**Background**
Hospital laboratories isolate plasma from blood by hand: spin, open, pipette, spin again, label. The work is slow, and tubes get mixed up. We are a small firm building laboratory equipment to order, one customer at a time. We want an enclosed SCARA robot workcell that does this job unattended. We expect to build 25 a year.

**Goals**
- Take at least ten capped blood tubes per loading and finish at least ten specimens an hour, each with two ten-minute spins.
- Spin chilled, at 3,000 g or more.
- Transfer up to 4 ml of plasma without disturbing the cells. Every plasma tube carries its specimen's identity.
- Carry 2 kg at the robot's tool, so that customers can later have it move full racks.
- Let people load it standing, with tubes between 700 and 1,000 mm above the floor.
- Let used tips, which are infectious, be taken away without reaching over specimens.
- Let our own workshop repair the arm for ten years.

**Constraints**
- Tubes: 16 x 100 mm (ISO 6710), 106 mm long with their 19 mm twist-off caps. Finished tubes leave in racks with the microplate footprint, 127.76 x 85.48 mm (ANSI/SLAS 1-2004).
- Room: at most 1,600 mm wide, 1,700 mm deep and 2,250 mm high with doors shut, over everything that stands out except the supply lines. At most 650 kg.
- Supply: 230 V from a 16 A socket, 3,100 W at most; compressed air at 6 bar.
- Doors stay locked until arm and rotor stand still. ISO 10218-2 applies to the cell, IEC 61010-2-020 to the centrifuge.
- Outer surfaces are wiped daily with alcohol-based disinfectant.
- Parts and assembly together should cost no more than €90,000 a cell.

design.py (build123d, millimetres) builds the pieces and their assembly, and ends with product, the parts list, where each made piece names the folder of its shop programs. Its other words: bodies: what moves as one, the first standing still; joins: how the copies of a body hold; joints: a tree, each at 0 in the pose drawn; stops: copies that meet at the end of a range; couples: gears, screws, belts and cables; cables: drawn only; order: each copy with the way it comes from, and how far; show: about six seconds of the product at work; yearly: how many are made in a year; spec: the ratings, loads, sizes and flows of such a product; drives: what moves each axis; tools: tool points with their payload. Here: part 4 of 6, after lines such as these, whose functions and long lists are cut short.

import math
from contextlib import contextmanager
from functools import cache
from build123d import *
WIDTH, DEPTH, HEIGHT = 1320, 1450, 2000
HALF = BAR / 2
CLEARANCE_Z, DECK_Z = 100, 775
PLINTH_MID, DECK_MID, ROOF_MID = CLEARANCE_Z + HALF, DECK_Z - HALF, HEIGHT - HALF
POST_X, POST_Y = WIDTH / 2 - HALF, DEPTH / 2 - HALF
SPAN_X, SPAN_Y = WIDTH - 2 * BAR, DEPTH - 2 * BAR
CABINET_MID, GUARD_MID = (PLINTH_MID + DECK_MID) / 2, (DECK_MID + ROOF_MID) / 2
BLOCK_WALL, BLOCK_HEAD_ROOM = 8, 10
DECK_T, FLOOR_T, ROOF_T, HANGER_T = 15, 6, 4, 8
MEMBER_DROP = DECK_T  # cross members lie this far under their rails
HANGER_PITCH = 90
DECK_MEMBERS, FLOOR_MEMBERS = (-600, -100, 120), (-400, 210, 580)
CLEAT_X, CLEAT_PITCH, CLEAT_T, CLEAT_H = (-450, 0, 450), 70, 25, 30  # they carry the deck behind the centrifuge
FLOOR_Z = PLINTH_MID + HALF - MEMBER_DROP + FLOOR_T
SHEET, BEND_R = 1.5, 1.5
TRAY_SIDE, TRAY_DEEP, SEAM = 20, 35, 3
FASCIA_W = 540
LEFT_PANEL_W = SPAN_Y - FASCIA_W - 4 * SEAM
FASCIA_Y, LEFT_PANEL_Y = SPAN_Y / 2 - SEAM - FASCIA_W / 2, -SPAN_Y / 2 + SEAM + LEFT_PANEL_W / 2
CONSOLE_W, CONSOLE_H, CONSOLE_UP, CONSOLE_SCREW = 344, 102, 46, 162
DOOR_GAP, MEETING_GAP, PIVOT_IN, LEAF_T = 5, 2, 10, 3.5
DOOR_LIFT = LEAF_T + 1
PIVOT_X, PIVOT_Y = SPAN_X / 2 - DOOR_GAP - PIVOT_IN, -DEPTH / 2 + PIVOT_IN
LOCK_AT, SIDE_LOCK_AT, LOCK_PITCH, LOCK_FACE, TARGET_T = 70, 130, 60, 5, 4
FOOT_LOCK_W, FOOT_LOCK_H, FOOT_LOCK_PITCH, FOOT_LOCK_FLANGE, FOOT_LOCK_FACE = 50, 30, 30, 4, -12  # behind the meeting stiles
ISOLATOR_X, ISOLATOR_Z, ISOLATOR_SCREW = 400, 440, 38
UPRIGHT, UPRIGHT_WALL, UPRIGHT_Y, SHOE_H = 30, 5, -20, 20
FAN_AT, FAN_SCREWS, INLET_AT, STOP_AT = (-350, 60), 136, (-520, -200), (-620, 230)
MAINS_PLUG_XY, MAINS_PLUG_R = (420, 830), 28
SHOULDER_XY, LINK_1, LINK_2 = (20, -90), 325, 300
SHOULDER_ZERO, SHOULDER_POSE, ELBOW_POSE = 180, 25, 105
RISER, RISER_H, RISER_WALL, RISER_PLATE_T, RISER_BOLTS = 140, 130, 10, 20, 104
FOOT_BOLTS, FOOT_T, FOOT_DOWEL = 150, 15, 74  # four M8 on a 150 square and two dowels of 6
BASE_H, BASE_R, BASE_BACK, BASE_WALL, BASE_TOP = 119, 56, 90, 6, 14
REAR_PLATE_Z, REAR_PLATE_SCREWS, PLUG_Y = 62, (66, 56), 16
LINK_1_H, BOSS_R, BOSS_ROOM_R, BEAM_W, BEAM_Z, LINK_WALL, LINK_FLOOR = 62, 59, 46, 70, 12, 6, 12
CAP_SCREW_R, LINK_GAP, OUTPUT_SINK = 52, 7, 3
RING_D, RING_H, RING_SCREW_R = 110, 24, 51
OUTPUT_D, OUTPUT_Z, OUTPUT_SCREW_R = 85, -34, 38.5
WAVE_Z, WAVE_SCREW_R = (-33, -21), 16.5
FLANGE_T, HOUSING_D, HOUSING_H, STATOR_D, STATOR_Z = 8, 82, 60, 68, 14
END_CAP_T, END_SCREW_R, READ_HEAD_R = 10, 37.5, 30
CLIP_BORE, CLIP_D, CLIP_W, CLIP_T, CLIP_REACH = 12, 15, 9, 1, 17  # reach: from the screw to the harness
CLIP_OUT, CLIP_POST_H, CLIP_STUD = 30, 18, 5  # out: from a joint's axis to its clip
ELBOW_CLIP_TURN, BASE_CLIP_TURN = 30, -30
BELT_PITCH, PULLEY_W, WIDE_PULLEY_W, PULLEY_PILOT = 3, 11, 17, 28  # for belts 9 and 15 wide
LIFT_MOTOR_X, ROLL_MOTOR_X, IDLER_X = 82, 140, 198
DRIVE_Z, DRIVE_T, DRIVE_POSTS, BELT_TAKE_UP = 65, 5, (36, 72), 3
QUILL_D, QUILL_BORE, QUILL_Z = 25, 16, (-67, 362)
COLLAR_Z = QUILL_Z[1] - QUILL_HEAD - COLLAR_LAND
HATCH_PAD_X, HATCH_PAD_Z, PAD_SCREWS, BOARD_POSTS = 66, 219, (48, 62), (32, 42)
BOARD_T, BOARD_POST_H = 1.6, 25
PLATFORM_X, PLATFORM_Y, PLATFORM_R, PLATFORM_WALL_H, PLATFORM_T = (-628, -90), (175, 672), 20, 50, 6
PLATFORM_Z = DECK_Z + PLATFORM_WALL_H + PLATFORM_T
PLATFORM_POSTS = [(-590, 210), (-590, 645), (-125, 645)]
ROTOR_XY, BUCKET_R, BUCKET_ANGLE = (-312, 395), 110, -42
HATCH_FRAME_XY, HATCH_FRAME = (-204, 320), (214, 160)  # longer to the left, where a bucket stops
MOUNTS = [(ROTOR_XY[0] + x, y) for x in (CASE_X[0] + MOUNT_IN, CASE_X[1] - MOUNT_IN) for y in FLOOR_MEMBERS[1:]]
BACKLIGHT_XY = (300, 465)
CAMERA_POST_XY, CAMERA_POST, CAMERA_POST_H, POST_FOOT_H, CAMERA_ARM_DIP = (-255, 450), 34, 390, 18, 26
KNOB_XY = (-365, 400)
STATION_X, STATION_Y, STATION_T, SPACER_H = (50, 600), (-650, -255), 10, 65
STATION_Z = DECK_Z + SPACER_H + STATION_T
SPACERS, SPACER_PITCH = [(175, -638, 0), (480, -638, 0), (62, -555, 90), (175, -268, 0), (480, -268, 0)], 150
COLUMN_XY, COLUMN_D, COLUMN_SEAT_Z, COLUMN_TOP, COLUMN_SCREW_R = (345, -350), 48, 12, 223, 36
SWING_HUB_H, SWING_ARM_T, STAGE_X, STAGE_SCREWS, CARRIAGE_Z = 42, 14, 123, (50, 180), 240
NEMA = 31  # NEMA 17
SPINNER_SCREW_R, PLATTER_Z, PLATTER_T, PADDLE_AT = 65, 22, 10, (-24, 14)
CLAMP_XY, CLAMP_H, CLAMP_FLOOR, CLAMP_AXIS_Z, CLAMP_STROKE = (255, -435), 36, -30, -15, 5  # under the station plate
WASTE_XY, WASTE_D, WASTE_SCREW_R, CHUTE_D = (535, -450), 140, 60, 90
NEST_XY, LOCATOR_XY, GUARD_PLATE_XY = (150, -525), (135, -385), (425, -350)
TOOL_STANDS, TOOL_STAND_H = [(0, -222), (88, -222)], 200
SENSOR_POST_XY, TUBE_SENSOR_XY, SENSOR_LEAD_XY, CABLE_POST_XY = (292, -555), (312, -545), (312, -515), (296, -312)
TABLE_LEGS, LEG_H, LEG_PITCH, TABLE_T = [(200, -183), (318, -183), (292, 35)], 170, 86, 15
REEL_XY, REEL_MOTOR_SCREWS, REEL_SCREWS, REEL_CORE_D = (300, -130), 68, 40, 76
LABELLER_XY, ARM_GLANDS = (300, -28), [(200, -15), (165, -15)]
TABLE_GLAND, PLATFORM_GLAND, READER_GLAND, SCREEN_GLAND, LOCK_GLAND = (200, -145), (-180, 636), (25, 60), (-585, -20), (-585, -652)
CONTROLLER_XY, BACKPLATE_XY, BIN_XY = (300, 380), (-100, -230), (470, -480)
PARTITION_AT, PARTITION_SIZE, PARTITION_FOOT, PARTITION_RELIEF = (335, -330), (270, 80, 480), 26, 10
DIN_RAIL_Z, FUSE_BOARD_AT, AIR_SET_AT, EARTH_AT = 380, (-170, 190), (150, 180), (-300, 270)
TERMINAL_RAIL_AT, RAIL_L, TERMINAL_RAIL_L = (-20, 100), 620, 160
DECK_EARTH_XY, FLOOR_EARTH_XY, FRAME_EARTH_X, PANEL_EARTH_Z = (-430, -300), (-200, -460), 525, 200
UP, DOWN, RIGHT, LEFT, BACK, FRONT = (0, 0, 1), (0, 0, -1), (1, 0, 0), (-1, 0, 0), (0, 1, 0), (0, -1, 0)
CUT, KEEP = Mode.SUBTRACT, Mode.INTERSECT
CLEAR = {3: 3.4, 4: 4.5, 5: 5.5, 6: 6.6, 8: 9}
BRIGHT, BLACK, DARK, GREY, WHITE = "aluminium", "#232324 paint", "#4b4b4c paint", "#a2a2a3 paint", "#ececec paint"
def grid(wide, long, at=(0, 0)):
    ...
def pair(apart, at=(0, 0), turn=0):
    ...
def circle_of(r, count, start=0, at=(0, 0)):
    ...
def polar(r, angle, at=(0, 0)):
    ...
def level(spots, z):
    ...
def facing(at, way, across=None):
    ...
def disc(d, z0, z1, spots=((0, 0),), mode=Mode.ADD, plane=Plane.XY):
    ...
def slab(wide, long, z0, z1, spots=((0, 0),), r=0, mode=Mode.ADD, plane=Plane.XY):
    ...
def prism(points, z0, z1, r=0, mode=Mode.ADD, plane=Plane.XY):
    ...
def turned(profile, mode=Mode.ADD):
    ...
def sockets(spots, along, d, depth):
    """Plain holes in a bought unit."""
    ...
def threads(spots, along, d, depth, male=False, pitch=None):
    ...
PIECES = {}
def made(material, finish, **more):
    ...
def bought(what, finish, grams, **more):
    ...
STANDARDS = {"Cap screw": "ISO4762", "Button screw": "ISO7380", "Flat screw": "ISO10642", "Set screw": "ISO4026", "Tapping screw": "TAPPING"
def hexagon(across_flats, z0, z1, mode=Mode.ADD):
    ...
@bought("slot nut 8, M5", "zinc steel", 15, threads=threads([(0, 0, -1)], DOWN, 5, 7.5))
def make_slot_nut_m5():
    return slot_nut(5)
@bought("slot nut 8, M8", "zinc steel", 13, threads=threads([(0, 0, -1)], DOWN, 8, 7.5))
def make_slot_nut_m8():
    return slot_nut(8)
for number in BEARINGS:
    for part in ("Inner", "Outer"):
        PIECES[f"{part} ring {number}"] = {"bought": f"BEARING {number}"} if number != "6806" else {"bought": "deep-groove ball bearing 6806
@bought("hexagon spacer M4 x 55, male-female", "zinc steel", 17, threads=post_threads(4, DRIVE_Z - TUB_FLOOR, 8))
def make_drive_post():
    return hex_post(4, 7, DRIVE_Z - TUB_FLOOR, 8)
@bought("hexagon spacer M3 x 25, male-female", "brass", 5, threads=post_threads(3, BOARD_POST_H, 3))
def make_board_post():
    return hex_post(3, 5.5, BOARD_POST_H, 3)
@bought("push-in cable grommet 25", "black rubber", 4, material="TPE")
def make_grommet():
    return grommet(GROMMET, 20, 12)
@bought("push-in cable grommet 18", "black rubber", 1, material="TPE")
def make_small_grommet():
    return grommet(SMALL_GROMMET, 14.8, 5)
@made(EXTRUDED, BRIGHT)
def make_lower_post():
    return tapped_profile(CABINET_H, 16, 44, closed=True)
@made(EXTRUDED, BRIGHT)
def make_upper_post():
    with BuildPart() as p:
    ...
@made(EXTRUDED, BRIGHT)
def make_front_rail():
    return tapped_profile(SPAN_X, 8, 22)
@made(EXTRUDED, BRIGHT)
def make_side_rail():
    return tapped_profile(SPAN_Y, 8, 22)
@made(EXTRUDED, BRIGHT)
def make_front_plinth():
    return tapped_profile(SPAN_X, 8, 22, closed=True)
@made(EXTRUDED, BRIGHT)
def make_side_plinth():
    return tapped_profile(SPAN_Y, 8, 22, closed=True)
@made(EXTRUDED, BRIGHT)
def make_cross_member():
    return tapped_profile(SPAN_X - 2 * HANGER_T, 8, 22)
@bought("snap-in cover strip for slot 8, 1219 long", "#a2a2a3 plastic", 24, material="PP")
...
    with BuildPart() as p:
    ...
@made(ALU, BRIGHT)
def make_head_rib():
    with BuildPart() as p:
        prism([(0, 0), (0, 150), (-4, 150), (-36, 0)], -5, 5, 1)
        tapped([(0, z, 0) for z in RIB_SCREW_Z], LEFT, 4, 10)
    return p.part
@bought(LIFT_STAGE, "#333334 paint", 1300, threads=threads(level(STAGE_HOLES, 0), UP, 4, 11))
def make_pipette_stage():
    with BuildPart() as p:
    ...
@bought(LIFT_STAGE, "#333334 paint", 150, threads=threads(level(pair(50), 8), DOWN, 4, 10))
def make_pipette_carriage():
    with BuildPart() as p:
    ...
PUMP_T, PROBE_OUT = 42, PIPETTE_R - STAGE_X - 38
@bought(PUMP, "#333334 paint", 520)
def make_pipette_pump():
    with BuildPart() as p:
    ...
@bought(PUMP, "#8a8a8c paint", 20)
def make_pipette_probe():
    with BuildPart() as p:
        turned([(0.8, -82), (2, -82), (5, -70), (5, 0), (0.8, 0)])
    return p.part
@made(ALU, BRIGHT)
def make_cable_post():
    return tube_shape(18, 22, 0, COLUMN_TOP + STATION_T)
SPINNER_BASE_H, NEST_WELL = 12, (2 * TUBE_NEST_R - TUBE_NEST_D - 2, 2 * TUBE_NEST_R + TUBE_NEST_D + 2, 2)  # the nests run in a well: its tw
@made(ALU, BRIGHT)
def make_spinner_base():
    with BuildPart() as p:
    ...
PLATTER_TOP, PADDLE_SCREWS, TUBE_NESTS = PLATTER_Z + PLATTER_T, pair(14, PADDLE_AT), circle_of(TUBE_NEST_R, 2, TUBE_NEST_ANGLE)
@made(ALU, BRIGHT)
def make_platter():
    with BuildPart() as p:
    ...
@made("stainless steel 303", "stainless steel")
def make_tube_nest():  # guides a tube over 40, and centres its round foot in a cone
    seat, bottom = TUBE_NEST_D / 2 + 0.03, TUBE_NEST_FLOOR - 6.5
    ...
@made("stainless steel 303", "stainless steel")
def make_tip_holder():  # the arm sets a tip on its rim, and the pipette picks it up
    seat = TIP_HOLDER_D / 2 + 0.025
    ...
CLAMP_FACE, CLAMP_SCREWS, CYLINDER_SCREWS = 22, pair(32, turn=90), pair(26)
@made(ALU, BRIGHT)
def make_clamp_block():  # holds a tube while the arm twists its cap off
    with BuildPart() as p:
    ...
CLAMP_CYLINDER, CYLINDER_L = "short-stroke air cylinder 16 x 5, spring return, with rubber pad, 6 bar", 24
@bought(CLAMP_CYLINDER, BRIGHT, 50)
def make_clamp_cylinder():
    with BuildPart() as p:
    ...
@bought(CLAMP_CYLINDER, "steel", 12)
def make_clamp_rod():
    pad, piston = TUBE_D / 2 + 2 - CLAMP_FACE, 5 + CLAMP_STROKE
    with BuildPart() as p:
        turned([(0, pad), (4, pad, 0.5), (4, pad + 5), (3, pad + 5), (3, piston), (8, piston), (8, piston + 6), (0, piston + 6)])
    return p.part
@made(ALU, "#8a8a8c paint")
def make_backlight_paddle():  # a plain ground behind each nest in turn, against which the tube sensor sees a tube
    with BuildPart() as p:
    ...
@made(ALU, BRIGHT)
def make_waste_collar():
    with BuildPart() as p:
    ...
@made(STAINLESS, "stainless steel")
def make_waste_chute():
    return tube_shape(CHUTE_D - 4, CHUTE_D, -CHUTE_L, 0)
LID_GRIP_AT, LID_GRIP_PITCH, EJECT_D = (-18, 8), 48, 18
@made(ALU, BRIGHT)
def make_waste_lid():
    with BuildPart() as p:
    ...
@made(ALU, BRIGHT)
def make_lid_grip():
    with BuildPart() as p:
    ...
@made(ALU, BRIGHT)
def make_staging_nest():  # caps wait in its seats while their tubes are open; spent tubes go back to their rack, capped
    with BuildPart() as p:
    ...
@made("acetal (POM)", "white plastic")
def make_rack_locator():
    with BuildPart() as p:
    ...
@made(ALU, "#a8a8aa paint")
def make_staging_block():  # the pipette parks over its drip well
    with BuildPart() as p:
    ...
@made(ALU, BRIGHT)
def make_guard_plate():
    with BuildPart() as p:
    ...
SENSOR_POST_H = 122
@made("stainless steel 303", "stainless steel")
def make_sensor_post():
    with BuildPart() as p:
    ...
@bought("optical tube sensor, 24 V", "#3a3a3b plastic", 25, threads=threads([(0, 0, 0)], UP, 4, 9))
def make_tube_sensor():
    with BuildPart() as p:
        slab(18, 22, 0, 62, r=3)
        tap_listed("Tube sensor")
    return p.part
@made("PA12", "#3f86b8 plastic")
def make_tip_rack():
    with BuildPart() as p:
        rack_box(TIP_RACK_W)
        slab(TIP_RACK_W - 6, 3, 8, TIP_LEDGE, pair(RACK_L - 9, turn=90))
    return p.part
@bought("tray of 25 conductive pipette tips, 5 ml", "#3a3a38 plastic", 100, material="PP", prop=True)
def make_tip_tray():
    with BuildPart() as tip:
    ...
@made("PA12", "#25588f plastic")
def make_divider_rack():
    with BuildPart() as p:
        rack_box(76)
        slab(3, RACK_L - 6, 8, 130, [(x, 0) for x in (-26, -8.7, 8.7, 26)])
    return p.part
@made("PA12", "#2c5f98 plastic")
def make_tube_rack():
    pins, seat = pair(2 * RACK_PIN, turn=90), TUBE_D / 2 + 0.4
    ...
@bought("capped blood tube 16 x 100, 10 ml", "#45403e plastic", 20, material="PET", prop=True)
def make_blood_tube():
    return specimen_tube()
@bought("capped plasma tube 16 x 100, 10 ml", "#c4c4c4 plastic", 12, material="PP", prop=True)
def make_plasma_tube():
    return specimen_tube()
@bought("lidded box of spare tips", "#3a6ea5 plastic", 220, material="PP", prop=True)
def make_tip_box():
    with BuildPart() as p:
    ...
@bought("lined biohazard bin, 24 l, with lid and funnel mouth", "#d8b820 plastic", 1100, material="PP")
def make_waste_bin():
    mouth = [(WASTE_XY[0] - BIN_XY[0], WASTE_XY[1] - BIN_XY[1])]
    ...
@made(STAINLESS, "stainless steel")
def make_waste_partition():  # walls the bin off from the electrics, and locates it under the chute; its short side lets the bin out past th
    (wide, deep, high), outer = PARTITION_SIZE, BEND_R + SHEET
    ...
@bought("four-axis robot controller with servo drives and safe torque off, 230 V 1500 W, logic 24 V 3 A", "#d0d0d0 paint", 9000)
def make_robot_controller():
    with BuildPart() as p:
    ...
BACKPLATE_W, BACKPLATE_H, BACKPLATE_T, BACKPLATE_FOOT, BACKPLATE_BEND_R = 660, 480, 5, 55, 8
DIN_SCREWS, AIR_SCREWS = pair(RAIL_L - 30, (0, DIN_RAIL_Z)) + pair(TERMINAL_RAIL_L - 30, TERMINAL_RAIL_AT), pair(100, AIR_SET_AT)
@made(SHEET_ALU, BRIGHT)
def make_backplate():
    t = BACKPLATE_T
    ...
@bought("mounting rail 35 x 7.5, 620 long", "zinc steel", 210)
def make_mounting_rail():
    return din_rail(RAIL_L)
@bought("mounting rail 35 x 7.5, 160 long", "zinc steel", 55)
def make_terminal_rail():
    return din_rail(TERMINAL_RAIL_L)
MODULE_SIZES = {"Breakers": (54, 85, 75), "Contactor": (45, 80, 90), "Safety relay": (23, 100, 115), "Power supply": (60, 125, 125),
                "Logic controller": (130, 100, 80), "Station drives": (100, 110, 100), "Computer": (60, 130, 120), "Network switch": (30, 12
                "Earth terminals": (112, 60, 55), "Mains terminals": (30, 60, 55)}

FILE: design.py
def rail_module(name):
    """A housing that snaps on the 35 mm rail of EN 60715."""
    wide, high, deep = MODULE_SIZES[name]
    with BuildPart() as p:
        slab(wide, high, 4, deep - 18)
        slab(wide, 45, deep - 18, deep)
        prism([(-17.5, 4), (17.5, 4), (16.8, 6), (16.8, 6.5), (17.5, 6.5), (17.5, 7.5), (-17.5, 7.5), (-17.5, 6.5), (-16.8, 6.5), (-16.8, 6)], -wide / 2, wide / 2, mode=CUT, plane=Plane.YZ)
        slab(wide, 2, 4, 24, pair(41, turn=90), mode=CUT)
    return p.part


@bought("circuit breakers 230 V with 30 mA residual-current trip: robot C10, centrifuge C10, controls C6", "#e0e0e0 plastic", 360)
def make_breakers():
    return rail_module("Breakers")


@bought("finger-safe terminals 4 mm2 for line, neutral and earth", "#909094 plastic", 50)
def make_mains_terminals():
    return rail_module("Mains terminals")


@bought("block of fourteen earth terminals 4 mm2", "#7ab030 plastic", 260)
def make_earth_terminals():
    return rail_module("Earth terminals")


@bought("safety contactor 230 V 16 A, coil 24 V", "#707072 plastic", 330)
def make_contactor():
    return rail_module("Contactor")


@bought("two-channel safety relay with delayed outputs and a standstill input, 24 V", "#e0c020 plastic", 190)
def make_safety_relay():
    return rail_module("Safety relay")


@bought("power supply 230 V to 24 V, 20 A 480 W", BRIGHT, 1100)
def make_power_supply():
    return rail_module("Power supply")


@bought("logic controller, 48 inputs and 48 outputs, 24 V", "#505458 plastic", 650)
def make_logic_controller():
    return rail_module("Logic controller")


@bought("five-axis drive for the station motors, with safe torque off, 24 V 4 A an axis", "#505458 plastic", 600)
def make_station_drives():
    return rail_module("Station drives")


@bought("fanless industrial computer, 24 V 30 W", BRIGHT, 1000)
def make_computer():
    return rail_module("Computer")


@bought("network switch, eight ports with power over Ethernet, 24 V 90 W", "#30507a plastic", 250)
def make_network_switch():
    return rail_module("Network switch")


@bought("air set: lockable valve, filter regulator, safety dump valve, pressure sensor and clamp valve, 24 V, 6 bar", "#9aa4b0 plastic", 1100)
def make_air_set():
    with BuildPart() as p:
        slab(120, 50, 0, 4, r=4)
        slab(84, 60, 0, 55, r=4)
        disc(38, -70, 110, [(0, 32)], plane=Plane.XZ)
        sockets(level(pair(100), 0), UP, CLEAR[5], 4)
    return p.part


@bought("earth stud M5 with toothed washer, ring terminal and nut", "brass", 8, threads=threads([(0, 0, 0)], DOWN, 5, 6, True))
def make_earth_stud():
    with BuildPart() as p:
        disc(5, -6, 14)
        prism([polar(7 - 1.5 * (k % 2), 15 * k) for k in range(24)], 0, 0.8)
        hexagon(9, 0.8, 8)
    return p.part


@bought("weld-on earth stud M5, foot 15, with toothed washer, ring terminal and nut", "stainless steel", 8)
def make_weld_stud():
    with BuildPart() as p:
        turned([(0, 0), (7.5, 0), (7.5, 3), (2.5, 3), (2.5, 14), (0, 14)])
        prism([polar(7 - 1.5 * (k % 2), 15 * k) for k in range(24)], 3, 3.8)
        hexagon(9, 3.8, 9)
    return p.part


@bought("mains plug IEC 60309, 230 V 16 A", "#2a58a8 plastic", 120)
def make_mains_plug():
    with BuildPart() as p:
        turned([(0, 0), (12, 0), (MAINS_PLUG_R - 4, 35), (MAINS_PLUG_R - 4, 75), (MAINS_PLUG_R, 75), (MAINS_PLUG_R, 90), (21.5, 90), (21.5, 125), (0, 125)])
    return p.part

FUSE_BOARD, FUSE_OUTLETS, FUSE_OUTLET_PITCH = (136, 70), 6, 18
FUSE_INLET_Y, TERMINAL_PITCH = -15, 5.08
FUSE_BOARD_POSTS = grid(126, 60) + [(2, 7)]  # the fifth backs the fuses and terminals


@made("FR4", "green")
def make_fuse_board():  # six protected 24 V channels
    return bare_board(FUSE_BOARD, FUSE_BOARD_POSTS)


# ================================================================ putting it together
PLACES, BODIES, JOINS, ORDER = {}, {"frame": []}, [], []
BENCHES = [ORDER]


def placed(piece, place, body="frame"):
    PLACES.setdefault(piece, []).append(place)
    BODIES.setdefault(body, []).append(f"{piece}-{len(PLACES[piece])}")
    return BODIES[body][-1]


def way_of(place, local=UP):
    return tuple(round(v, 6) + 0.0 for v in (place * Pos(local)).position - place.position)


def step(names, come, travel, **more):
    BENCHES[-1].append({"put": names, "from": list(come), "travel": travel, **more})


def fit(piece, places, body="frame", come=None, travel=150, local=UP):
    """Places copies and adds their steps. They come from come, or else each along its own axis local."""
    places, steps, names = places if isinstance(places, list) else [places], {}, []
    for place in places:
        names.append(placed(piece, place, body))
        steps.setdefault(come or way_of(place, local), []).append(names[-1])
    for way, batch in steps.items():
        step(batch, way, travel)
    return names


def fit_unit(parts, come, travel=150):
    """The parts (piece, place, body) of one bought unit go in together."""
    names = [placed(*part) for part in parts]
    step(names, come, travel)
    return names


def fit_bearing(number, place, inner_body, outer_body, come):
    return fit_unit([(f"Inner ring {number}", place, inner_body), (f"Outer ring {number}", place, outer_body)], come, 130)

def fasten(kind, places, body="frame"):
    """Standard screws, such as "Cap screw M4x16". Those on the arm, the centrifuge and all that turns are set with medium threadlocker."""
    family, size = kind.rsplit(" ", 1)
    PIECES[kind] = {"bought": f"{STANDARDS[family]} {size}"}
    return fit(kind, places, body, travel=float(size.split("x")[1]) + 12)


def dowels(kind, places, body="frame"):
    PIECES[kind] = {"bought": f"{STANDARDS['Dowel']} {kind.split()[1]}"}
    return fit(kind, places, body, travel=30)


def spots_on(place, spots, z, flipped=False):
    return [place * Pos(x, y, z) * Rot(180 * flipped, 0, 0) for x, y in spots]


def join(how, first, second):
    firsts, seconds = ([names] if isinstance(names, str) else names for names in (first, second))
    JOINS.extend([a, b, how] for a, b in zip(firsts, seconds * len(firsts) if len(seconds) == 1 else seconds))


@contextmanager
def aside(name, come, travel):
    """What is fitted in here is built on a bench, and goes in as one."""
    BENCHES.append([])
    yield
    ORDER.append({"group": name, "steps": BENCHES.pop()})
    step([f"@{name}"], come, travel)


def copies(piece, shape):
    return [place * shape for place in PLACES[piece]]


WORLD, FLIP = Location(), Rot(180, 0, 0)
# the four sides: x runs along the rail, y points into the cell
SIDES = [Rot(0, 0, 90 * k) * Pos(0, -(POST_X if k % 2 else POST_Y), 0) for k in range(4)]
FRONT_SIDE, RIGHT_SIDE, REAR_SIDE, LEFT_SIDE = SIDES
CORNERS = [(-POST_X, -POST_Y), (POST_X, -POST_Y), (POST_X, POST_Y), (-POST_X, POST_Y)]
PANELS = [(LEFT_SIDE, -LEFT_PANEL_Y, LEFT_PANEL_W), (LEFT_SIDE, -FASCIA_Y, FASCIA_W), (RIGHT_SIDE, 0, SPAN_Y - 2 * SEAM), (REAR_SIDE, 0, SPAN_X - 2 * SEAM)]


def top_slot(side, along, mid):
    return side * Pos(along, 0, mid + HALF) * Rot(0, 0, 180)


def bottom_slot(side, along, mid):
    return side * Pos(along, 0, mid - HALF) * FLIP


def inner_slot(side, along, mid):
    return side * Pos(along, HALF, mid) * Rot(-90, 0, 0)


def outer_face(side, along, z):
    return side * Pos(along, -HALF, z) * Rot(90, 0, 0)


def panel_slots(slot, mid):
    return [slot(side, along + x, mid) for side, along, wide in PANELS for x in panel_screws(wide)]


def pivot_slots(slot, mid):
    return [slot(FRONT_SIDE, k * PIVOT_X, mid) for k in (-1, 1)]


def lock_slots(mid, side_door=False):
    return [bottom_slot(FRONT_SIDE, k * LOCK_AT, mid) for k in (-1, 1)] + [bottom_slot(LEFT_SIDE, SIDE_LOCK_AT, mid)] * side_door


def lock_screws(locks, z):
    return [spot for lock in locks for spot in spots_on(lock, pair(LOCK_PITCH), z)]


def cleat_slots():
    return [inner_slot(REAR_SIDE, -x + d * CLEAT_PITCH / 2, DECK_MID) for x in CLEAT_X for d in (-1, 1)]


def hanger_slots(members, mid):
    return [inner_slot(side, k * y + d * HANGER_PITCH / 2, mid) for y in members for side, k in ((RIGHT_SIDE, 1), (LEFT_SIDE, -1)) for d in (-1, 1)]


def lifted(places, z):
    return [place * Pos(0, 0, z) for place in places]


def rail_frame(mid, pieces, light_nuts, heavy_nuts=()):
    """Four rails with their slot nuts, joined by four corner blocks."""
    for k, side in enumerate(SIDES):
        fit(pieces[k % 2], side * facing((-(SPAN_Y if k % 2 else SPAN_X) / 2, 0, mid), RIGHT, DOWN), come=UP)
    fit("Slot nut m5", light_nuts, travel=DEPTH, local=RIGHT)
    fit("Slot nut m8", list(heavy_nuts), travel=DEPTH, local=RIGHT)
    blocks = [Pos(x, y, mid) * Rot(0, 0, 90 * k) for k, (x, y) in enumerate(CORNERS)]
    names = fit("Corner block", blocks, come=UP)
    for way in (LEFT, FRONT):
        fasten("Cap screw M8x25", [at * facing(Vector(way) * (BLOCK_WALL - HALF), way) for at in blocks])
        join("press", fit("Block plug", [at * facing(Vector(way) * HALF, way) for at in blocks], travel=20), names)


def cross_members(name, members, mid, nuts):
    for y in members:
        with aside(f"{name} member at {y}", UP, 200):
            fit("Cross member", facing((HANGER_T - SPAN_X / 2, y, mid - MEMBER_DROP), RIGHT, DOWN), come=UP)
            fit("Slot nut m8", [Pos(x, y, mid - MEMBER_DROP + HALF) for x, at in nuts if at == y], travel=WIDTH, local=RIGHT)
            hangers = [facing((k * SPAN_X / 2, y, mid - MEMBER_DROP), (-k, 0, 0), (0, -k, 0)) for k in (-1, 1)]
            fit("Hanger", hangers, local=DOWN)
            fasten("Flat screw M8x25", [at * FLIP for at in hangers])
    fasten("Cap screw M8x20", lifted(hanger_slots(members, mid), HANGER_T))


def screw_panels(slot, mid):
    """From inside the cabinet, which is still open at the top."""
    for side, along, wide in PANELS:
        seats = lifted([slot(side, along + x, mid) for x in panel_screws(wide)], SHEET)
        fasten("Button screw M5x12", seats)
        BENCHES[-1][-1] = {"put": BENCHES[-1][-1]["put"], "path": [list(Vector(way_of(seats[0])) * 24), list(Vector(way_of(side, BACK)) * 150), [0, 0, DECK_Z]]}


def pivot_leaves(slots):
    names = fit("Pivot leaf", slots, travel=40)
    fasten("Flat screw M5x12", lifted(slots, LEAF_T))
    return names


def guard_locks(slots):
    fit("Guard lock", slots, travel=40)
    fasten("Cap screw M5x30", lock_screws(slots, 20))


EARTH_STUDS = []


def earth(panel, side, along, body="frame"):
    """A stud for the panel's own earth lead, welded on from inside."""
    EARTH_STUDS.append((body, outer_face(side, along, PANEL_EARTH_Z) * Pos(0, 0, -SHEET) * FLIP))
    join("weld", fit("Weld stud", EARTH_STUDS[-1][1], body, travel=30), panel)


def pivot_bushes(side, low, high, body, door):
    join("press", fit("Pivot bush", [Pos(side * PIVOT_X, PIVOT_Y, low) * FLIP, Pos(side * PIVOT_X, PIVOT_Y, high)], body, travel=20), door)


# ---------------------------------------------------------------- 1. plinth, lower posts and feet
rail_frame(PLINTH_MID, ("Front plinth", "Side plinth"), panel_slots(top_slot, PLINTH_MID) + pivot_slots(top_slot, PLINTH_MID), hanger_slots(FLOOR_MEMBERS, PLINTH_MID))
cross_members("floor", FLOOR_MEMBERS, PLINTH_MID, FLOOR_SCREWS + MOUNTS)
fit("Cabinet floor", Pos(0, 0, FLOOR_Z - FLOOR_T))
fasten("Button screw M8x16", spots_on(WORLD, FLOOR_SCREWS, FLOOR_Z))
fit("Lower post", [Pos(x, y, PLINTH_MID + HALF) * Rot(0, 0, 180 * (y > 0)) for x, y in CORNERS])
for k, (x, y) in enumerate(CORNERS):
    with aside(f"foot {k + 1}", DOWN, 120):
        fit_unit([("Foot pad", Pos(x, y, 0)), ("Foot stem", Pos(x, y, 0))], UP)
        fit("Foot nut", Pos(x, y, CLEARANCE_Z - 8))
pivot_leaves(pivot_slots(top_slot, PLINTH_MID))

# ---------------------------------------------------------------- 2. cabinet panels and deck frame
LEFT_PANEL, FASCIA, RIGHT_PANEL, REAR_PANEL = [outer_face(side, along, CABINET_MID) for side, along, _ in PANELS]
VENT_PLATE, CONTROL_PLATE = [FASCIA * Pos(0, up, 0) for _, up in FASCIA_PLATES]
CONSOLE = CONTROL_PLATE * Pos(0, CONSOLE_UP - 10, SHEET)
FAN, STOP_BUTTON = REAR_PANEL * Pos(*FAN_AT), RIGHT_PANEL * Pos(*STOP_AT)
with aside("left panel", UP, 700):
    earth(fit("Left panel", LEFT_PANEL), LEFT_SIDE, 400)
with aside("fascia", UP, 700):
    fascia = fit("Fascia frame", FASCIA)
    earth(fascia, LEFT_SIDE, -155)
    join("press", fit("Clinch nut", spots_on(FASCIA, FASCIA_NUTS, -SHEET, True), travel=15), fascia)
    fit("Vent plate", VENT_PLATE)
    fit("Control plate", CONTROL_PLATE)
    fasten("Button screw M4x8", spots_on(FASCIA, FASCIA_NUTS, SHEET))
    join("glue", *fit_unit([("Console", CONSOLE), ("Console display", CONSOLE)], LEFT))
    fasten("Button screw M4x6", spots_on(CONSOLE, pair(2 * CONSOLE_SCREW), -SHEET, True))
with aside("right panel", UP, 700):
    earth(fit("Right panel", RIGHT_PANEL), RIGHT_SIDE, -250)
    fit("Stop button", STOP_BUTTON)
    fit("Lock nut m22", STOP_BUTTON * Pos(0, 0, -SHEET) * FLIP)
with aside("rear panel", UP, 700):
    rear_panel = fit("Rear panel", REAR_PANEL)
    earth(rear_panel, REAR_SIDE, 450)
    fit("Filter fan", FAN)
    fasten("Button screw M4x8", spots_on(FAN, grid(FAN_SCREWS, FAN_SCREWS), -SHEET, True))
    fit("Inlet gland", spots_on(REAR_PANEL, pair(50, INLET_AT), 0))
    fit("Lock nut m25", spots_on(REAR_PANEL, pair(50, INLET_AT), -SHEET, True))
screw_panels(top_slot, PLINTH_MID)

CABINET_DOOR_Z = PLINTH_MID + HALF + DOOR_LIFT, DECK_MID - HALF - DOOR_LIFT
ISOLATOR_AT = outer_face(FRONT_SIDE, ISOLATOR_X, ISOLATOR_Z)


def cabinet_door_fittings(side, body, door):
    earth(door, FRONT_SIDE, side * 520, body)
    pivot_bushes(side, *CABINET_DOOR_Z, body, door)
    join("glue", fit("Cabinet lock target", lock_slots(DECK_MID)[side > 0], body, BACK, 30), door)


with aside("left cabinet door", UP, 700):
    left_door = fit("Left door", outer_face(FRONT_SIDE, -DOOR_MID_X, CABINET_MID), "left door")
    cabinet_door_fittings(-1, "left door", left_door)
with aside("right cabinet door", UP, 700):
    right_door = fit("Right door", outer_face(FRONT_SIDE, DOOR_MID_X, CABINET_MID), "right door")
    cabinet_door_fittings(1, "right door", right_door)
    join("glue", fit("Door cable clamp", ISOLATOR_AT * Pos(0, -70), "right door", BACK), right_door)
    fit("Isolator plate", ISOLATOR_AT, "right door")
    fit_unit([("Isolator", ISOLATOR_AT * Pos(0, 0, 4), "right door"), ("Isolator handle", ISOLATOR_AT * Pos(0, 0, 4), "isolator handle")], FRONT)
    fasten("Button screw M4x12", spots_on(ISOLATOR_AT, pair(2 * ISOLATOR_SCREW), -SHEET, True), "right door")

SHOE_SLOTS = top_slot(LEFT_SIDE, -UPRIGHT_Y, DECK_MID), bottom_slot(LEFT_SIDE, -UPRIGHT_Y, ROOF_MID)
FRAME_EARTH = inner_slot(REAR_SIDE, -FRAME_EARTH_X, DECK_MID)
FOOT_LOCK = top_slot(FRONT_SIDE, 0, DECK_MID)
FOOT_LOCK_SLOTS = spots_on(FOOT_LOCK, pair(FOOT_LOCK_PITCH), 0)
with aside("deck frame", UP, 200):
    rail_frame(DECK_MID, ("Front rail", "Side rail"), panel_slots(bottom_slot, DECK_MID) + pivot_slots(bottom_slot, DECK_MID) + pivot_slots(top_slot, DECK_MID)
               + lock_screws(lock_slots(DECK_MID), 0) + [SHOE_SLOTS[0], FRAME_EARTH] + FOOT_LOCK_SLOTS, hanger_slots(DECK_MEMBERS, DECK_MID) + cleat_slots())
    pivot_leaves(pivot_slots(bottom_slot, DECK_MID))
    guard_locks(lock_slots(DECK_MID))
    fit("Earth stud", FRAME_EARTH, travel=20)
screw_panels(bottom_slot, DECK_MID)
fit("Post stud", spots_on(WORLD, CORNERS, DECK_Z))
join("glue", fit("Exhaust sleeve", REAR_PANEL * Pos(*EXHAUST_AT, -SHEET) * FLIP, travel=30), rear_panel)

# ---------------------------------------------------------------- 3. controls
FLOOR_EARTH = Pos(*FLOOR_EARTH_XY, FLOOR_Z)
fit("Earth stud", FLOOR_EARTH, travel=20)
fit("Rubber mount", spots_on(WORLD, MOUNTS, FLOOR_Z))
fit("Robot controller", Pos(*CONTROLLER_XY, FLOOR_Z), travel=700)
fasten("Button screw M5x8", spots_on(WORLD, CONTROLLER_SCREWS, FLOOR_Z + 3))
BACKPLATE = Pos(*BACKPLATE_XY, FLOOR_Z)
BACKPLATE_FACE = BACKPLATE * Rot(90, 0, 0)
FUSES = BACKPLATE_FACE * Pos(*FUSE_BOARD_AT)
RAILS = {"Mounting rail": ((0, DIN_RAIL_Z), ["Breakers", "Contactor", "Contactor", "Safety relay", "Power supply", "Logic controller", "Station drives", "Computer", "Network switch"]),
         "Terminal rail": (TERMINAL_RAIL_AT, ["Earth terminals", "Mains terminals"])}
MODULES, MODULE_GAP = {}, 6
with aside("control plate", UP, 700):
    fit("Backplate", BACKPLATE)
    rails = [fit(rail, BACKPLATE_FACE * Pos(*at)) for rail, (at, _) in RAILS.items()]
    fasten("Button screw M5x6", spots_on(BACKPLATE_FACE, DIN_SCREWS, 1))
    for rail, (at, modules) in zip(rails, RAILS.values()):
        pitches = [MODULE_SIZES[module][0] + MODULE_GAP for module in modules]
        for k, module in enumerate(modules):
            place = BACKPLATE_FACE * Pos(*at) * Pos(sum(pitches[:k]) + (pitches[k] - sum(pitches)) / 2, 0)
            join("snap", fit(module, place, travel=30), rail)
            MODULES["Second contactor" if module in MODULES else module] = place, MODULE_SIZES[module][1]
    fit("Earth stud", BACKPLATE_FACE * Pos(*EARTH_AT), travel=20)
    fit("Air set", BACKPLATE_FACE * Pos(*AIR_SET_AT))
    fasten("Button screw M5x10", spots_on(BACKPLATE_FACE, AIR_SCREWS, 4))
    fit("Board post", spots_on(FUSES, FUSE_BOARD_POSTS, 0))
    fit("Fuse board", FUSES * Pos(0, 0, BOARD_POST_H))
    fasten("Button screw M3x6", spots_on(FUSES, FUSE_BOARD_POSTS, BOARD_POST_H + BOARD_T))
fasten("Button screw M5x10", spots_on(BACKPLATE, BACKPLATE_SCREWS, BACKPLATE_T))
fit("Waste partition", Pos(*PARTITION_AT, FLOOR_Z), travel=700)
fasten("Button screw M5x8", spots_on(Pos(*PARTITION_AT, FLOOR_Z), PARTITION_SCREWS, SHEET))
join("rests", fit("Waste bin", Pos(*BIN_XY, FLOOR_Z), travel=700), "Cabinet floor-1")
cross_members("deck", DECK_MEMBERS, DECK_MID, DECK_SCREWS)
fit("Deck cleat", [facing((x, SPAN_Y / 2, DECK_MID), FRONT, RIGHT) for x in CLEAT_X], travel=40)
fasten("Cap screw M8x35", lifted(cleat_slots(), CLEAT_T))

# ---------------------------------------------------------------- 4. deck, labeller, centrifuge and platform
DECK, RISER_PLATE, TABLE_Z = Pos(0, 0, DECK_Z), Pos(*SHOULDER_XY, RISER_PLATE_Z), DECK_Z + LEG_H
DECK_EARTH = DECK * Pos(*DECK_EARTH_XY, -DECK_T) * FLIP
with aside("deck", UP, 200):
    deck = fit("Deck", DECK * Pos(0, 0, -DECK_T))
    join("press", dowels("Dowel 6x16", spots_on(DECK, RACK_PINS, -10)), deck)
    join("press", fit("Grommet", spots_on(DECK, DECK_GROMMETS, 0), travel=30), deck)
    fit("Earth stud", DECK_EARTH, travel=20)
    fit("Riser", DECK * Pos(*SHOULDER_XY))
    riser_plate = fit("Riser plate", RISER_PLATE)
    join("press", dowels("Dowel 6x16", spots_on(RISER_PLATE, pair(2 * FOOT_DOWEL, turn=90), RISER_PLATE_T - 10)), riser_plate)
    fasten("Cap screw M8x160", spots_on(DECK, grid(RISER_BOLTS, RISER_BOLTS, SHOULDER_XY), -DECK_T, True))
    fit("Table leg", [DECK * Pos(x, y) * Rot(90, 0, 0) for x, y in TABLE_LEGS], come=UP)
    fit("Labeller", DECK * Pos(*LABELLER_XY))
    fit("Backlight", DECK * Pos(*BACKLIGHT_XY))
    fit("Tool stand", [DECK * facing((x, y, 0), RIGHT, BACK) for x, y in TOOL_STANDS], come=UP)
    fasten("Cap screw M6x25", spots_on(DECK, LEG_SCREWS + LABELLER_SCREWS + TOOL_STAND_SCREWS + BACKLIGHT_SCREWS, -DECK_T, True))
fasten("Flat screw M8x25", spots_on(DECK, DECK_SCREWS + CLEAT_SCREWS, 0))

REEL = Pos(*REEL_XY, TABLE_Z)
with aside("labeller table", UP, 200):
    fit("Table top", Pos(0, 0, TABLE_Z))
    fit_unit([("Reel motor", REEL), ("Reel spindle", REEL, "label reel")], DOWN)
    fasten("Flat screw M4x25", spots_on(REEL, grid(REEL_MOTOR_SCREWS, REEL_MOTOR_SCREWS), TABLE_T))
fasten("Flat screw M6x25", spots_on(WORLD, LEG_SCREWS, TABLE_Z + TABLE_T))
with aside("reel flange", UP, 50):
    reel_flange = fit("Reel flange", REEL * Pos(0, 0, REEL_Z), "label reel")
    for angle in CORE_GRIPS:
        seat = REEL * facing((*polar(REEL_CORE_D / 2, angle), REEL_Z + CORE_GRIP_Z), (*polar(1, angle), 0))
        fit_unit([("Core plunger", seat, "label reel"), ("Plunger ball", seat, "label reel")], way_of(seat), 12)
fasten("Flat screw M4x20", spots_on(REEL, pair(REEL_SCREWS), REEL_Z + 12), "label reel")
join("rests", fit("Label roll", REEL * Pos(0, 0, REEL_Z + 4), "label reel", travel=30), reel_flange)

CENTRIFUGE_AT = Pos(*ROTOR_XY, CENTRIFUGE_Z)
ROTOR_AT, HATCH_AT = CENTRIFUGE_AT * Pos(0, 0, BOWL_Z) * Rot(0, 0, BUCKET_ANGLE), CENTRIFUGE_AT * Pos(*LOADING_PORT, HATCH_Z)
BUCKETS = {f"bucket {k + 1}": ROTOR_AT * Rot(0, 0, 90 * k) * Pos(BUCKET_R, 0, TRUNNION_Z) for k in range(4)}
centrifuge = fit_unit([("Centrifuge case", CENTRIFUGE_AT), ("Centrifuge rotor", ROTOR_AT, "centrifuge rotor"), *[("Centrifuge bucket", at, bucket) for bucket, at in BUCKETS.items()],
                       ("Hatch", HATCH_AT, "hatch"), ("Hatch bolt", HATCH_AT, "hatch bolt"), ("Hatch seal", HATCH_AT)], UP, 700)
fasten("Cap screw M8x16", spots_on(WORLD, MOUNTS, CENTRIFUGE_Z + 8))
join("glue", fit("Port gasket", CENTRIFUGE_AT * Pos(*LOADING_PORT, CENTRIFUGE_H), travel=30), centrifuge[0])
fit("Platform post", spots_on(DECK, PLATFORM_POSTS, 0))
PLATFORM = Pos(0, 0, PLATFORM_Z)
with aside("platform", UP, 200):
    platform = fit("Platform top", PLATFORM * Pos(0, 0, -PLATFORM_T))
    join("weld", fit("Platform wall", DECK, come=DOWN), platform)
    fit("Hatch frame", PLATFORM * Pos(*HATCH_FRAME_XY))
    fasten("Flat screw M3x10", spots_on(PLATFORM, HATCH_FRAME_SCREWS, 4))
    fit("Platform knob", PLATFORM * Pos(*KNOB_XY))
    join("press", fit("Grommet", PLATFORM * Pos(*PLATFORM_GLAND), travel=30), platform)
fasten("Flat screw M6x70", spots_on(PLATFORM, PLATFORM_POSTS, 0))

POST_FOOT = PLATFORM * Pos(*CAMERA_POST_XY)
CAMERA_BRACKET = POST_FOOT * Pos(0, -CAMERA_POST / 2, POST_FOOT_H + BRACKET_UP) * Rot(90, 0, 0)
CAMERA = CAMERA_BRACKET * Pos(*CAMERA_AT, -10) * Rot(0, 0, -CAMERA_ARM_DIP)
with aside("camera post", UP, 200):
    fit("Post foot", POST_FOOT)
    fit("Camera post", POST_FOOT * Pos(0, 0, POST_FOOT_H))
    fasten("Flat screw M5x30", spots_on(POST_FOOT, pair(18), 0, True))
    fit("Camera bracket", CAMERA_BRACKET)
    fit("Camera arm", CAMERA_BRACKET * Pos(0, 0, -10), come=BACK)
    fasten("Cap screw M5x20", spots_on(CAMERA_BRACKET, BRACKET_SCREWS + ARM_SCREWS, 10))
    fit("Camera", CAMERA, come=BACK)
    fasten("Cap screw M4x16", spots_on(CAMERA, pair(24), 10))
fasten("Flat screw M5x16", spots_on(PLATFORM, POST_FOOT_SCREWS, 8))

# ---------------------------------------------------------------- 5. pipetting station
STATION = Pos(0, 0, STATION_Z)
COLUMN, SPINNER, WASTE = (STATION * Pos(*xy) for xy in (COLUMN_XY, SPINNER_XY, WASTE_XY))
CLAMP = STATION * Pos(*CLAMP_XY, -STATION_T)
CLAMP_CYLINDER_AT = CLAMP * facing((-CLAMP_FACE, 0, CLAMP_AXIS_Z), LEFT, BACK)
SWING_ARM, SWING_SET = COLUMN * Pos(0, 0, COLUMN_TOP + 2), COLUMN * Rot(0, 0, SWING_SET_ANGLE)
STAGE = SWING_ARM * facing((STAGE_X, 0, SWING_ARM_T), RIGHT, BACK)
CARRIAGE = STAGE * Pos(0, CARRIAGE_Z, 30) * Rot(0, 0, 90)
fit("Spacer block", [DECK * Pos(x, y) * Rot(0, 0, turn) for x, y, turn in SPACERS])
with aside("station", UP, 200):
    station = fit("Station plate", STATION * Pos(0, 0, -STATION_T))
    fit_unit([("Swing motor", COLUMN * Pos(0, 0, -STATION_T)), ("Swing output", SWING_SET * Pos(0, 0, -STATION_T), "pipette arm")], DOWN)
    fit_unit([("Spinner motor", SPINNER * Pos(0, 0, -STATION_T)), ("Spinner output", SPINNER * Pos(0, 0, -STATION_T), "platter")], DOWN)
    fasten("Flat screw M3x16", spots_on(COLUMN, grid(NEMA, NEMA), 0) + spots_on(SPINNER, grid(NEMA, NEMA), 0))
    with aside("column", UP, 60):  # pressed together on the bench, then slipped over the motor's shaft
        column = fit("Column", COLUMN * Pos(0, 0, COLUMN_SEAT_Z))
        with aside("swing shaft", DOWN, 280):
            swing_shaft = fit("Swing shaft", COLUMN, "pipette arm")
            join("press", fit_bearing("6804", COLUMN * Pos(0, 0, COLUMN_SEAT_Z), "pipette arm", "frame", DOWN), swing_shaft + column)
        join("press", fit_bearing("6804", COLUMN * Pos(0, 0, COLUMN_TOP - 7), "pipette arm", "frame", UP), swing_shaft + column)
        fit("Column foot", COLUMN, come=DOWN)
        fasten("Set screw M6x16", COLUMN * facing((*polar(COLUMN_D / 2 + 16, 135), 30), (*polar(1, 135), 0)))
    fasten("Cap screw M4x45", spots_on(COLUMN, circle_of(COLUMN_SCREW_R, 4), COLUMN_FOOT_H - 6))
    fasten("Set screw M5x6", SWING_SET * facing((9.5, 0, SWING_SET_Z), RIGHT), "pipette arm")
    BENCHES[-1][-1]["travel"] = 45
    fit("Shim ring", COLUMN * Pos(0, 0, COLUMN_TOP), "pipette arm")
    with aside("spinner", UP, 60):  # pressed together on the bench, a sleeve through the base's bore backing the inner ring; the motor's shaft then centres it
        spinner_base = fit("Spinner base", SPINNER)
        spinner_bearing = fit_bearing("6805", SPINNER * Pos(0, 0, SPINNER_BASE_H - 7), "platter", "frame", UP)
        with aside("platter", UP, 100):
            platter = fit("Platter", SPINNER, "platter")
            join("press", fit("Tube nest", spots_on(SPINNER, TUBE_NESTS, PLATTER_TOP), "platter"), platter)
            fit("Backlight paddle", SPINNER * Pos(*PADDLE_AT, PLATTER_TOP) * Rot(90, 0, 0), "platter", come=UP)
            fasten("Flat screw M3x16", spots_on(SPINNER, PADDLE_SCREWS, PLATTER_Z, True), "platter")
        join("press", spinner_bearing, platter + spinner_base)
    fasten("Cap screw M4x20", spots_on(SPINNER, circle_of(SPINNER_SCREW_R, 3, 90), -STATION_T, True))
    fasten("Set screw M4x10", SPINNER * facing((12, 0, 17), RIGHT), "platter")
    collar = fit("Waste collar", WASTE)
    fasten("Flat screw M4x20", spots_on(WASTE, circle_of(WASTE_SCREW_R, 3, 180), 12))
    join("press", dowels("Dowel 6x16", WASTE * Pos(WASTE_SCREW_R, 0)), collar)
    join("glue", fit("Waste chute", WASTE * Pos(0, 0, 7), come=DOWN), collar)
    join("press", fit("Tip holder", STATION * Pos(*TIP_HOLDER_XY)), station)
    join("press", fit("Small grommet", STATION * Pos(*SENSOR_LEAD_XY), travel=20), station)
    with aside("decapping clamp", DOWN, 60):
        fit("Clamp block", CLAMP)
        fit_unit([("Clamp cylinder", CLAMP_CYLINDER_AT), ("Clamp rod", CLAMP_CYLINDER_AT, "clamp rod")], LEFT, 40)
        fasten("Cap screw M4x30", spots_on(CLAMP_CYLINDER_AT, CYLINDER_SCREWS, CYLINDER_L))
    fasten("Flat screw M4x20", spots_on(CLAMP, CLAMP_SCREWS, STATION_T))
    fit("Staging nest", STATION * Pos(*NEST_XY))
    fasten("Cap screw M4x20", spots_on(STATION, pair(30, NEST_XY), 14))
    fit("Rack locator", STATION * Pos(*LOCATOR_XY))
    fasten("Flat screw M4x16", spots_on(STATION, pair(100, LOCATOR_XY), 8))
    fit("Staging block", STATION * Pos(*STAGING_XY))
    fit("Guard plate", STATION * facing((*GUARD_PLATE_XY, 0), RIGHT, BACK), come=UP)
    fit("Sensor post", STATION * Pos(*SENSOR_POST_XY))
    fit("Tube sensor", STATION * Pos(*TUBE_SENSOR_XY))
    fasten("Cap screw M4x16", spots_on(STATION, STAGING_SCREWS + GUARD_PLATE_SCREWS + [SENSOR_POST_XY, TUBE_SENSOR_XY], -STATION_T, True))
    fasten("Button screw M5x8", STATION * Pos(*SENSOR_POST_XY, SENSOR_POST_H))
    join("glue", fit("Cable post", STATION * Pos(*CABLE_POST_XY, -STATION_T)), station)
ORDER[-1]["travel"] = 350  # the chute passes the deck
fasten("Flat screw M6x90", spots_on(STATION, SPACER_SCREWS, 0))
with aside("pipette head", UP, 100):
    fit("Swing arm", SWING_ARM, "pipette arm")
    fit("Head bracket", STAGE * Pos(0, 0, -12), "pipette arm", come=UP)
    fit("Head rib", STAGE * facing((0, 0, -12), LEFT, UP), "pipette arm", come=UP)
    fasten("Flat screw M4x20", spots_on(STAGE, [(0, z) for z in RIB_SCREW_Z], 0), "pipette arm")
    fasten("Cap screw M5x25", spots_on(SWING_ARM, HEAD_BRACKET_SCREWS, 0, True), "pipette arm")
    fit_unit([("Pipette stage", STAGE, "pipette arm"), ("Pipette carriage", CARRIAGE, "pipette")], RIGHT)
    fasten("Flat screw M4x20", spots_on(STAGE, STAGE_HOLES, -12, True), "pipette arm")
    fit_unit([("Pipette pump", CARRIAGE * Pos(0, 0, 8), "pipette"), ("Pipette probe", CARRIAGE * facing((-160, 0, 8 + PROBE_OUT), RIGHT), "pipette")], RIGHT)
    fasten("Cap screw M4x45", spots_on(CARRIAGE, pair(50), 3 + PUMP_T), "pipette")
fasten("Flat screw M4x16", spots_on(SWING_ARM, HUB_SCREWS, SWING_HUB_H), "pipette arm")
with aside("waste lid", UP, 100):
    join("rests", fit("Waste lid", WASTE * Pos(0, 0, 12)), collar)
    fit("Lid grip", WASTE * Pos(*LID_GRIP_AT, 22))
    fasten("Flat screw M4x20", spots_on(WASTE, pair(LID_GRIP_PITCH, LID_GRIP_AT, 90), 8, True))

# ---------------------------------------------------------------- 6. the arm
BASE = RISER_PLATE * Pos(0, 0, RISER_PLATE_T)

SHOULDER = BASE * Pos(0, 0, BASE_H + FLANGE_T) * FLIP
FIRST = BASE * Pos(0, 0, BASE_H + FLANGE_T - OUTPUT_Z - OUTPUT_SINK) * Rot(0, 0, SHOULDER_ZERO + SHOULDER_POSE)
SECOND = FIRST * Pos(LINK_1, 0, LINK_1_H + LINK_GAP) * Rot(0, 0, ELBOW_POSE)
ELBOW = SECOND * Pos(0, 0, RING_H)
NUTS = SECOND * Pos(*QUILL_XY)
QUILL = Pos(NUTS.position)
TOOL = QUILL * Pos(0, 0, QUILL_Z[0])
REAR_PLATE = BASE * facing((BASE_BACK, 0, REAR_PLATE_Z), RIGHT, BACK)
LIFT_DRIVE, ROLL_DRIVE, IDLER = (SECOND * Pos(x, 0, DRIVE_TOP) for x in (LIFT_MOTOR_X, ROLL_MOTOR_X, IDLER_X))
PAD = SECOND * Pos(HATCH_PAD_X, 0, HATCH_PAD_Z)
READER_STAND = RISER_PLATE * Pos(-48, 124, RISER_PLATE_T) * Rot(90, 0, 0)
CODE_READER = READER_STAND * Pos(*READER_AT, 12) * Rot(0, 0, 45)
BASE_CLIP, ELBOW_CLIP = (joint * Pos(*BRIDGE_CLIP_POSTS[0], BRIDGE_TOP + CLIP_POST_H) * Rot(0, 0, turn) for joint, turn in ((SHOULDER, BASE_CLIP_TURN), (ELBOW, ELBOW_CLIP_TURN)))
LINK_CLIP = FIRST * Pos(LINK_CLIP_POST) * Pos(0, 0, CLIP_POST_H)
COLLAR_HALVES = [QUILL * Pos(0, 0, COLLAR_Z) * Rot(0, 0, turn) for turn in (0, 180)]


def cartridge(joint, at, output, carrier, driven):
    """A frameless motor, its bearings, encoder and reducer. output: the place of the driven link's screw pattern."""
    rotor, front, rear = f"{joint.lower()} rotor", way_of(at, DOWN), way_of(at)
    housing = fit("Motor housing", at, carrier)
    with aside(f"{rotor} shaft", front, 130):
        shaft = fit("Rotor shaft", at, rotor)
        join("press", fit_bearing("6806", at, rotor, carrier, rear), shaft + housing)
    join("glue", fit_unit([(f"{joint} rotor", at * Pos(0, 0, STATOR_Z), rotor), (f"{joint} stator", at * Pos(0, 0, STATOR_Z), carrier)], rear), shaft + housing)
    cap_top = at * Pos(0, 0, HOUSING_H + END_CAP_T)
    cap = fit("Motor cap", at * Pos(0, 0, HOUSING_H), carrier)
    fasten("Cap screw M3x16", spots_on(cap_top, circle_of(END_SCREW_R, 4, 45), 0), carrier)
    join("press", fit_bearing("6805", at * Pos(0, 0, REAR_BEARING_Z), rotor, carrier, rear), shaft + cap)
    join("glue", fit_unit([("Encoder ring", cap_top, rotor), ("Read head", cap_top, carrier)], rear)[0], shaft)
    fasten("Cap screw M3x12", spots_on(cap_top, READ_HEAD_SCREWS, 7), carrier)
    fit("Flange seal", at * Pos(0, 0, -0.6), carrier, front)
    reducer = fit_unit([("Flexspline", at, carrier), ("Circular spline", output, driven), ("Wave generator", at, rotor)], front)
    fasten("Cap screw M3x12", spots_on(at, circle_of(WAVE_SCREW_R, 4), WAVE_Z[0] + 5, True), rotor)
    fit("Output seal", at * Pos(0, 0, OUTPUT_Z + 0.6), driven, front, 20)
    join("press", fit("Tube seal", at * Pos(0, 0, WAVE_Z[0]), rotor, front, 20), reducer[2])
    bridge_at = cap_top * Pos(0, 0, BRIDGE_POST_H)
    fit("Bridge post", spots_on(cap_top, BRIDGE_POSTS, 0), carrier)
    with aside(f"{joint.lower()} cable bridge", rear, 40):
        bridge_plate = fit("Cable bridge", bridge_at, carrier)
        join("press", fit("Tube bush", bridge_at, carrier, front, 20) + fit("Guide bush", bridge_at * Pos(0, 0, BRIDGE_T), carrier, travel=20), bridge_plate)
    fasten("Flat screw M3x16", spots_on(bridge_at, BRIDGE_POSTS, BRIDGE_T), carrier)


def ring_screws(at, body):
    fasten("Cap screw M4x40", spots_on(at, circle_of(RING_SCREW_R, 8, 22.5), -RING_H, True), body)


def clip_harness(at, body):
    fit("Clip post", at * Pos(0, 0, -CLIP_POST_H), body, travel=20)
    fit("Harness clip", at, body, travel=40)
    fasten("Button screw M3x6", at * Pos(0, 0, CLIP_T), body)


def drive_unit(at, body, servo="Servo"):
    """A servo on its slotted plate."""
    fit("Drive plate", at * Pos(0, 0, -DRIVE_T), "second link")
    shaft = fit_unit([(f"{servo} case", at, "second link"), (f"{servo} rotor", at, body)], UP)[1]
    fasten("Cap screw M4x10", spots_on(at, MOTOR_SCREWS, 5), "second link")
    return shaft


def pulley_on_flat(piece, x, z, body, screw):
    """screw: the set screw's length; it ends under the floor of the belt's grooves."""
    fit(piece, SECOND * Pos(x, 0, z), body, DOWN)
    fasten(f"Set screw M3x{screw}", SECOND * facing((x + SHAFT_FLAT + screw, 0, z + PULLEY_W / 2), RIGHT), body)


def belt(piece, x, z):
    BENCHES[-1].append({"put": [placed(piece, SECOND * Pos(x, 0, z), "second link")], "in_place": "wound"})


with aside("base", UP, 100):
    fit("Base", BASE)
    with aside("shoulder cartridge", UP, 150):
        cartridge("Shoulder", SHOULDER, FIRST * Pos(0, 0, OUTPUT_SINK + OUTPUT_Z) * FLIP, "frame", "first link")
    ring_screws(SHOULDER, "frame")
    fit("Shoulder stop", spots_on(BASE, BASE_STOPS, BASE_H))
    with aside("rear plate", RIGHT, 60):
        rear_plate = fit("Rear plate", REAR_PLATE)
        fit("Arm plug", spots_on(REAR_PLATE, pair(2 * PLUG_Y, (0, 5)), 3))
        fit("Plug nut", spots_on(REAR_PLATE, pair(2 * PLUG_Y, (0, 5)), 0, True))
        join("glue", fit("Encoder battery", REAR_PLATE * Pos(0, -15) * FLIP), rear_plate)
    fasten("Button screw M3x8", spots_on(REAR_PLATE, grid(*REAR_PLATE_SCREWS), 3))
    clip_harness(BASE_CLIP, "frame")  # from below; the harness's free ends then go up through the shoulder
fasten("Cap screw M8x30", spots_on(BASE, grid(FOOT_BOLTS, FOOT_BOLTS), FOOT_T))
with aside("code reader", BACK, 100):
    fit("Reader stand", READER_STAND)
    fit_unit([("Code reader", CODE_READER), ("Reader window", CODE_READER)], FRONT)
    fasten("Cap screw M4x16", spots_on(CODE_READER, pair(24), -12, True))
fasten("Cap screw M4x30", spots_on(RISER_PLATE, SCANNER_SCREWS, 0, True))
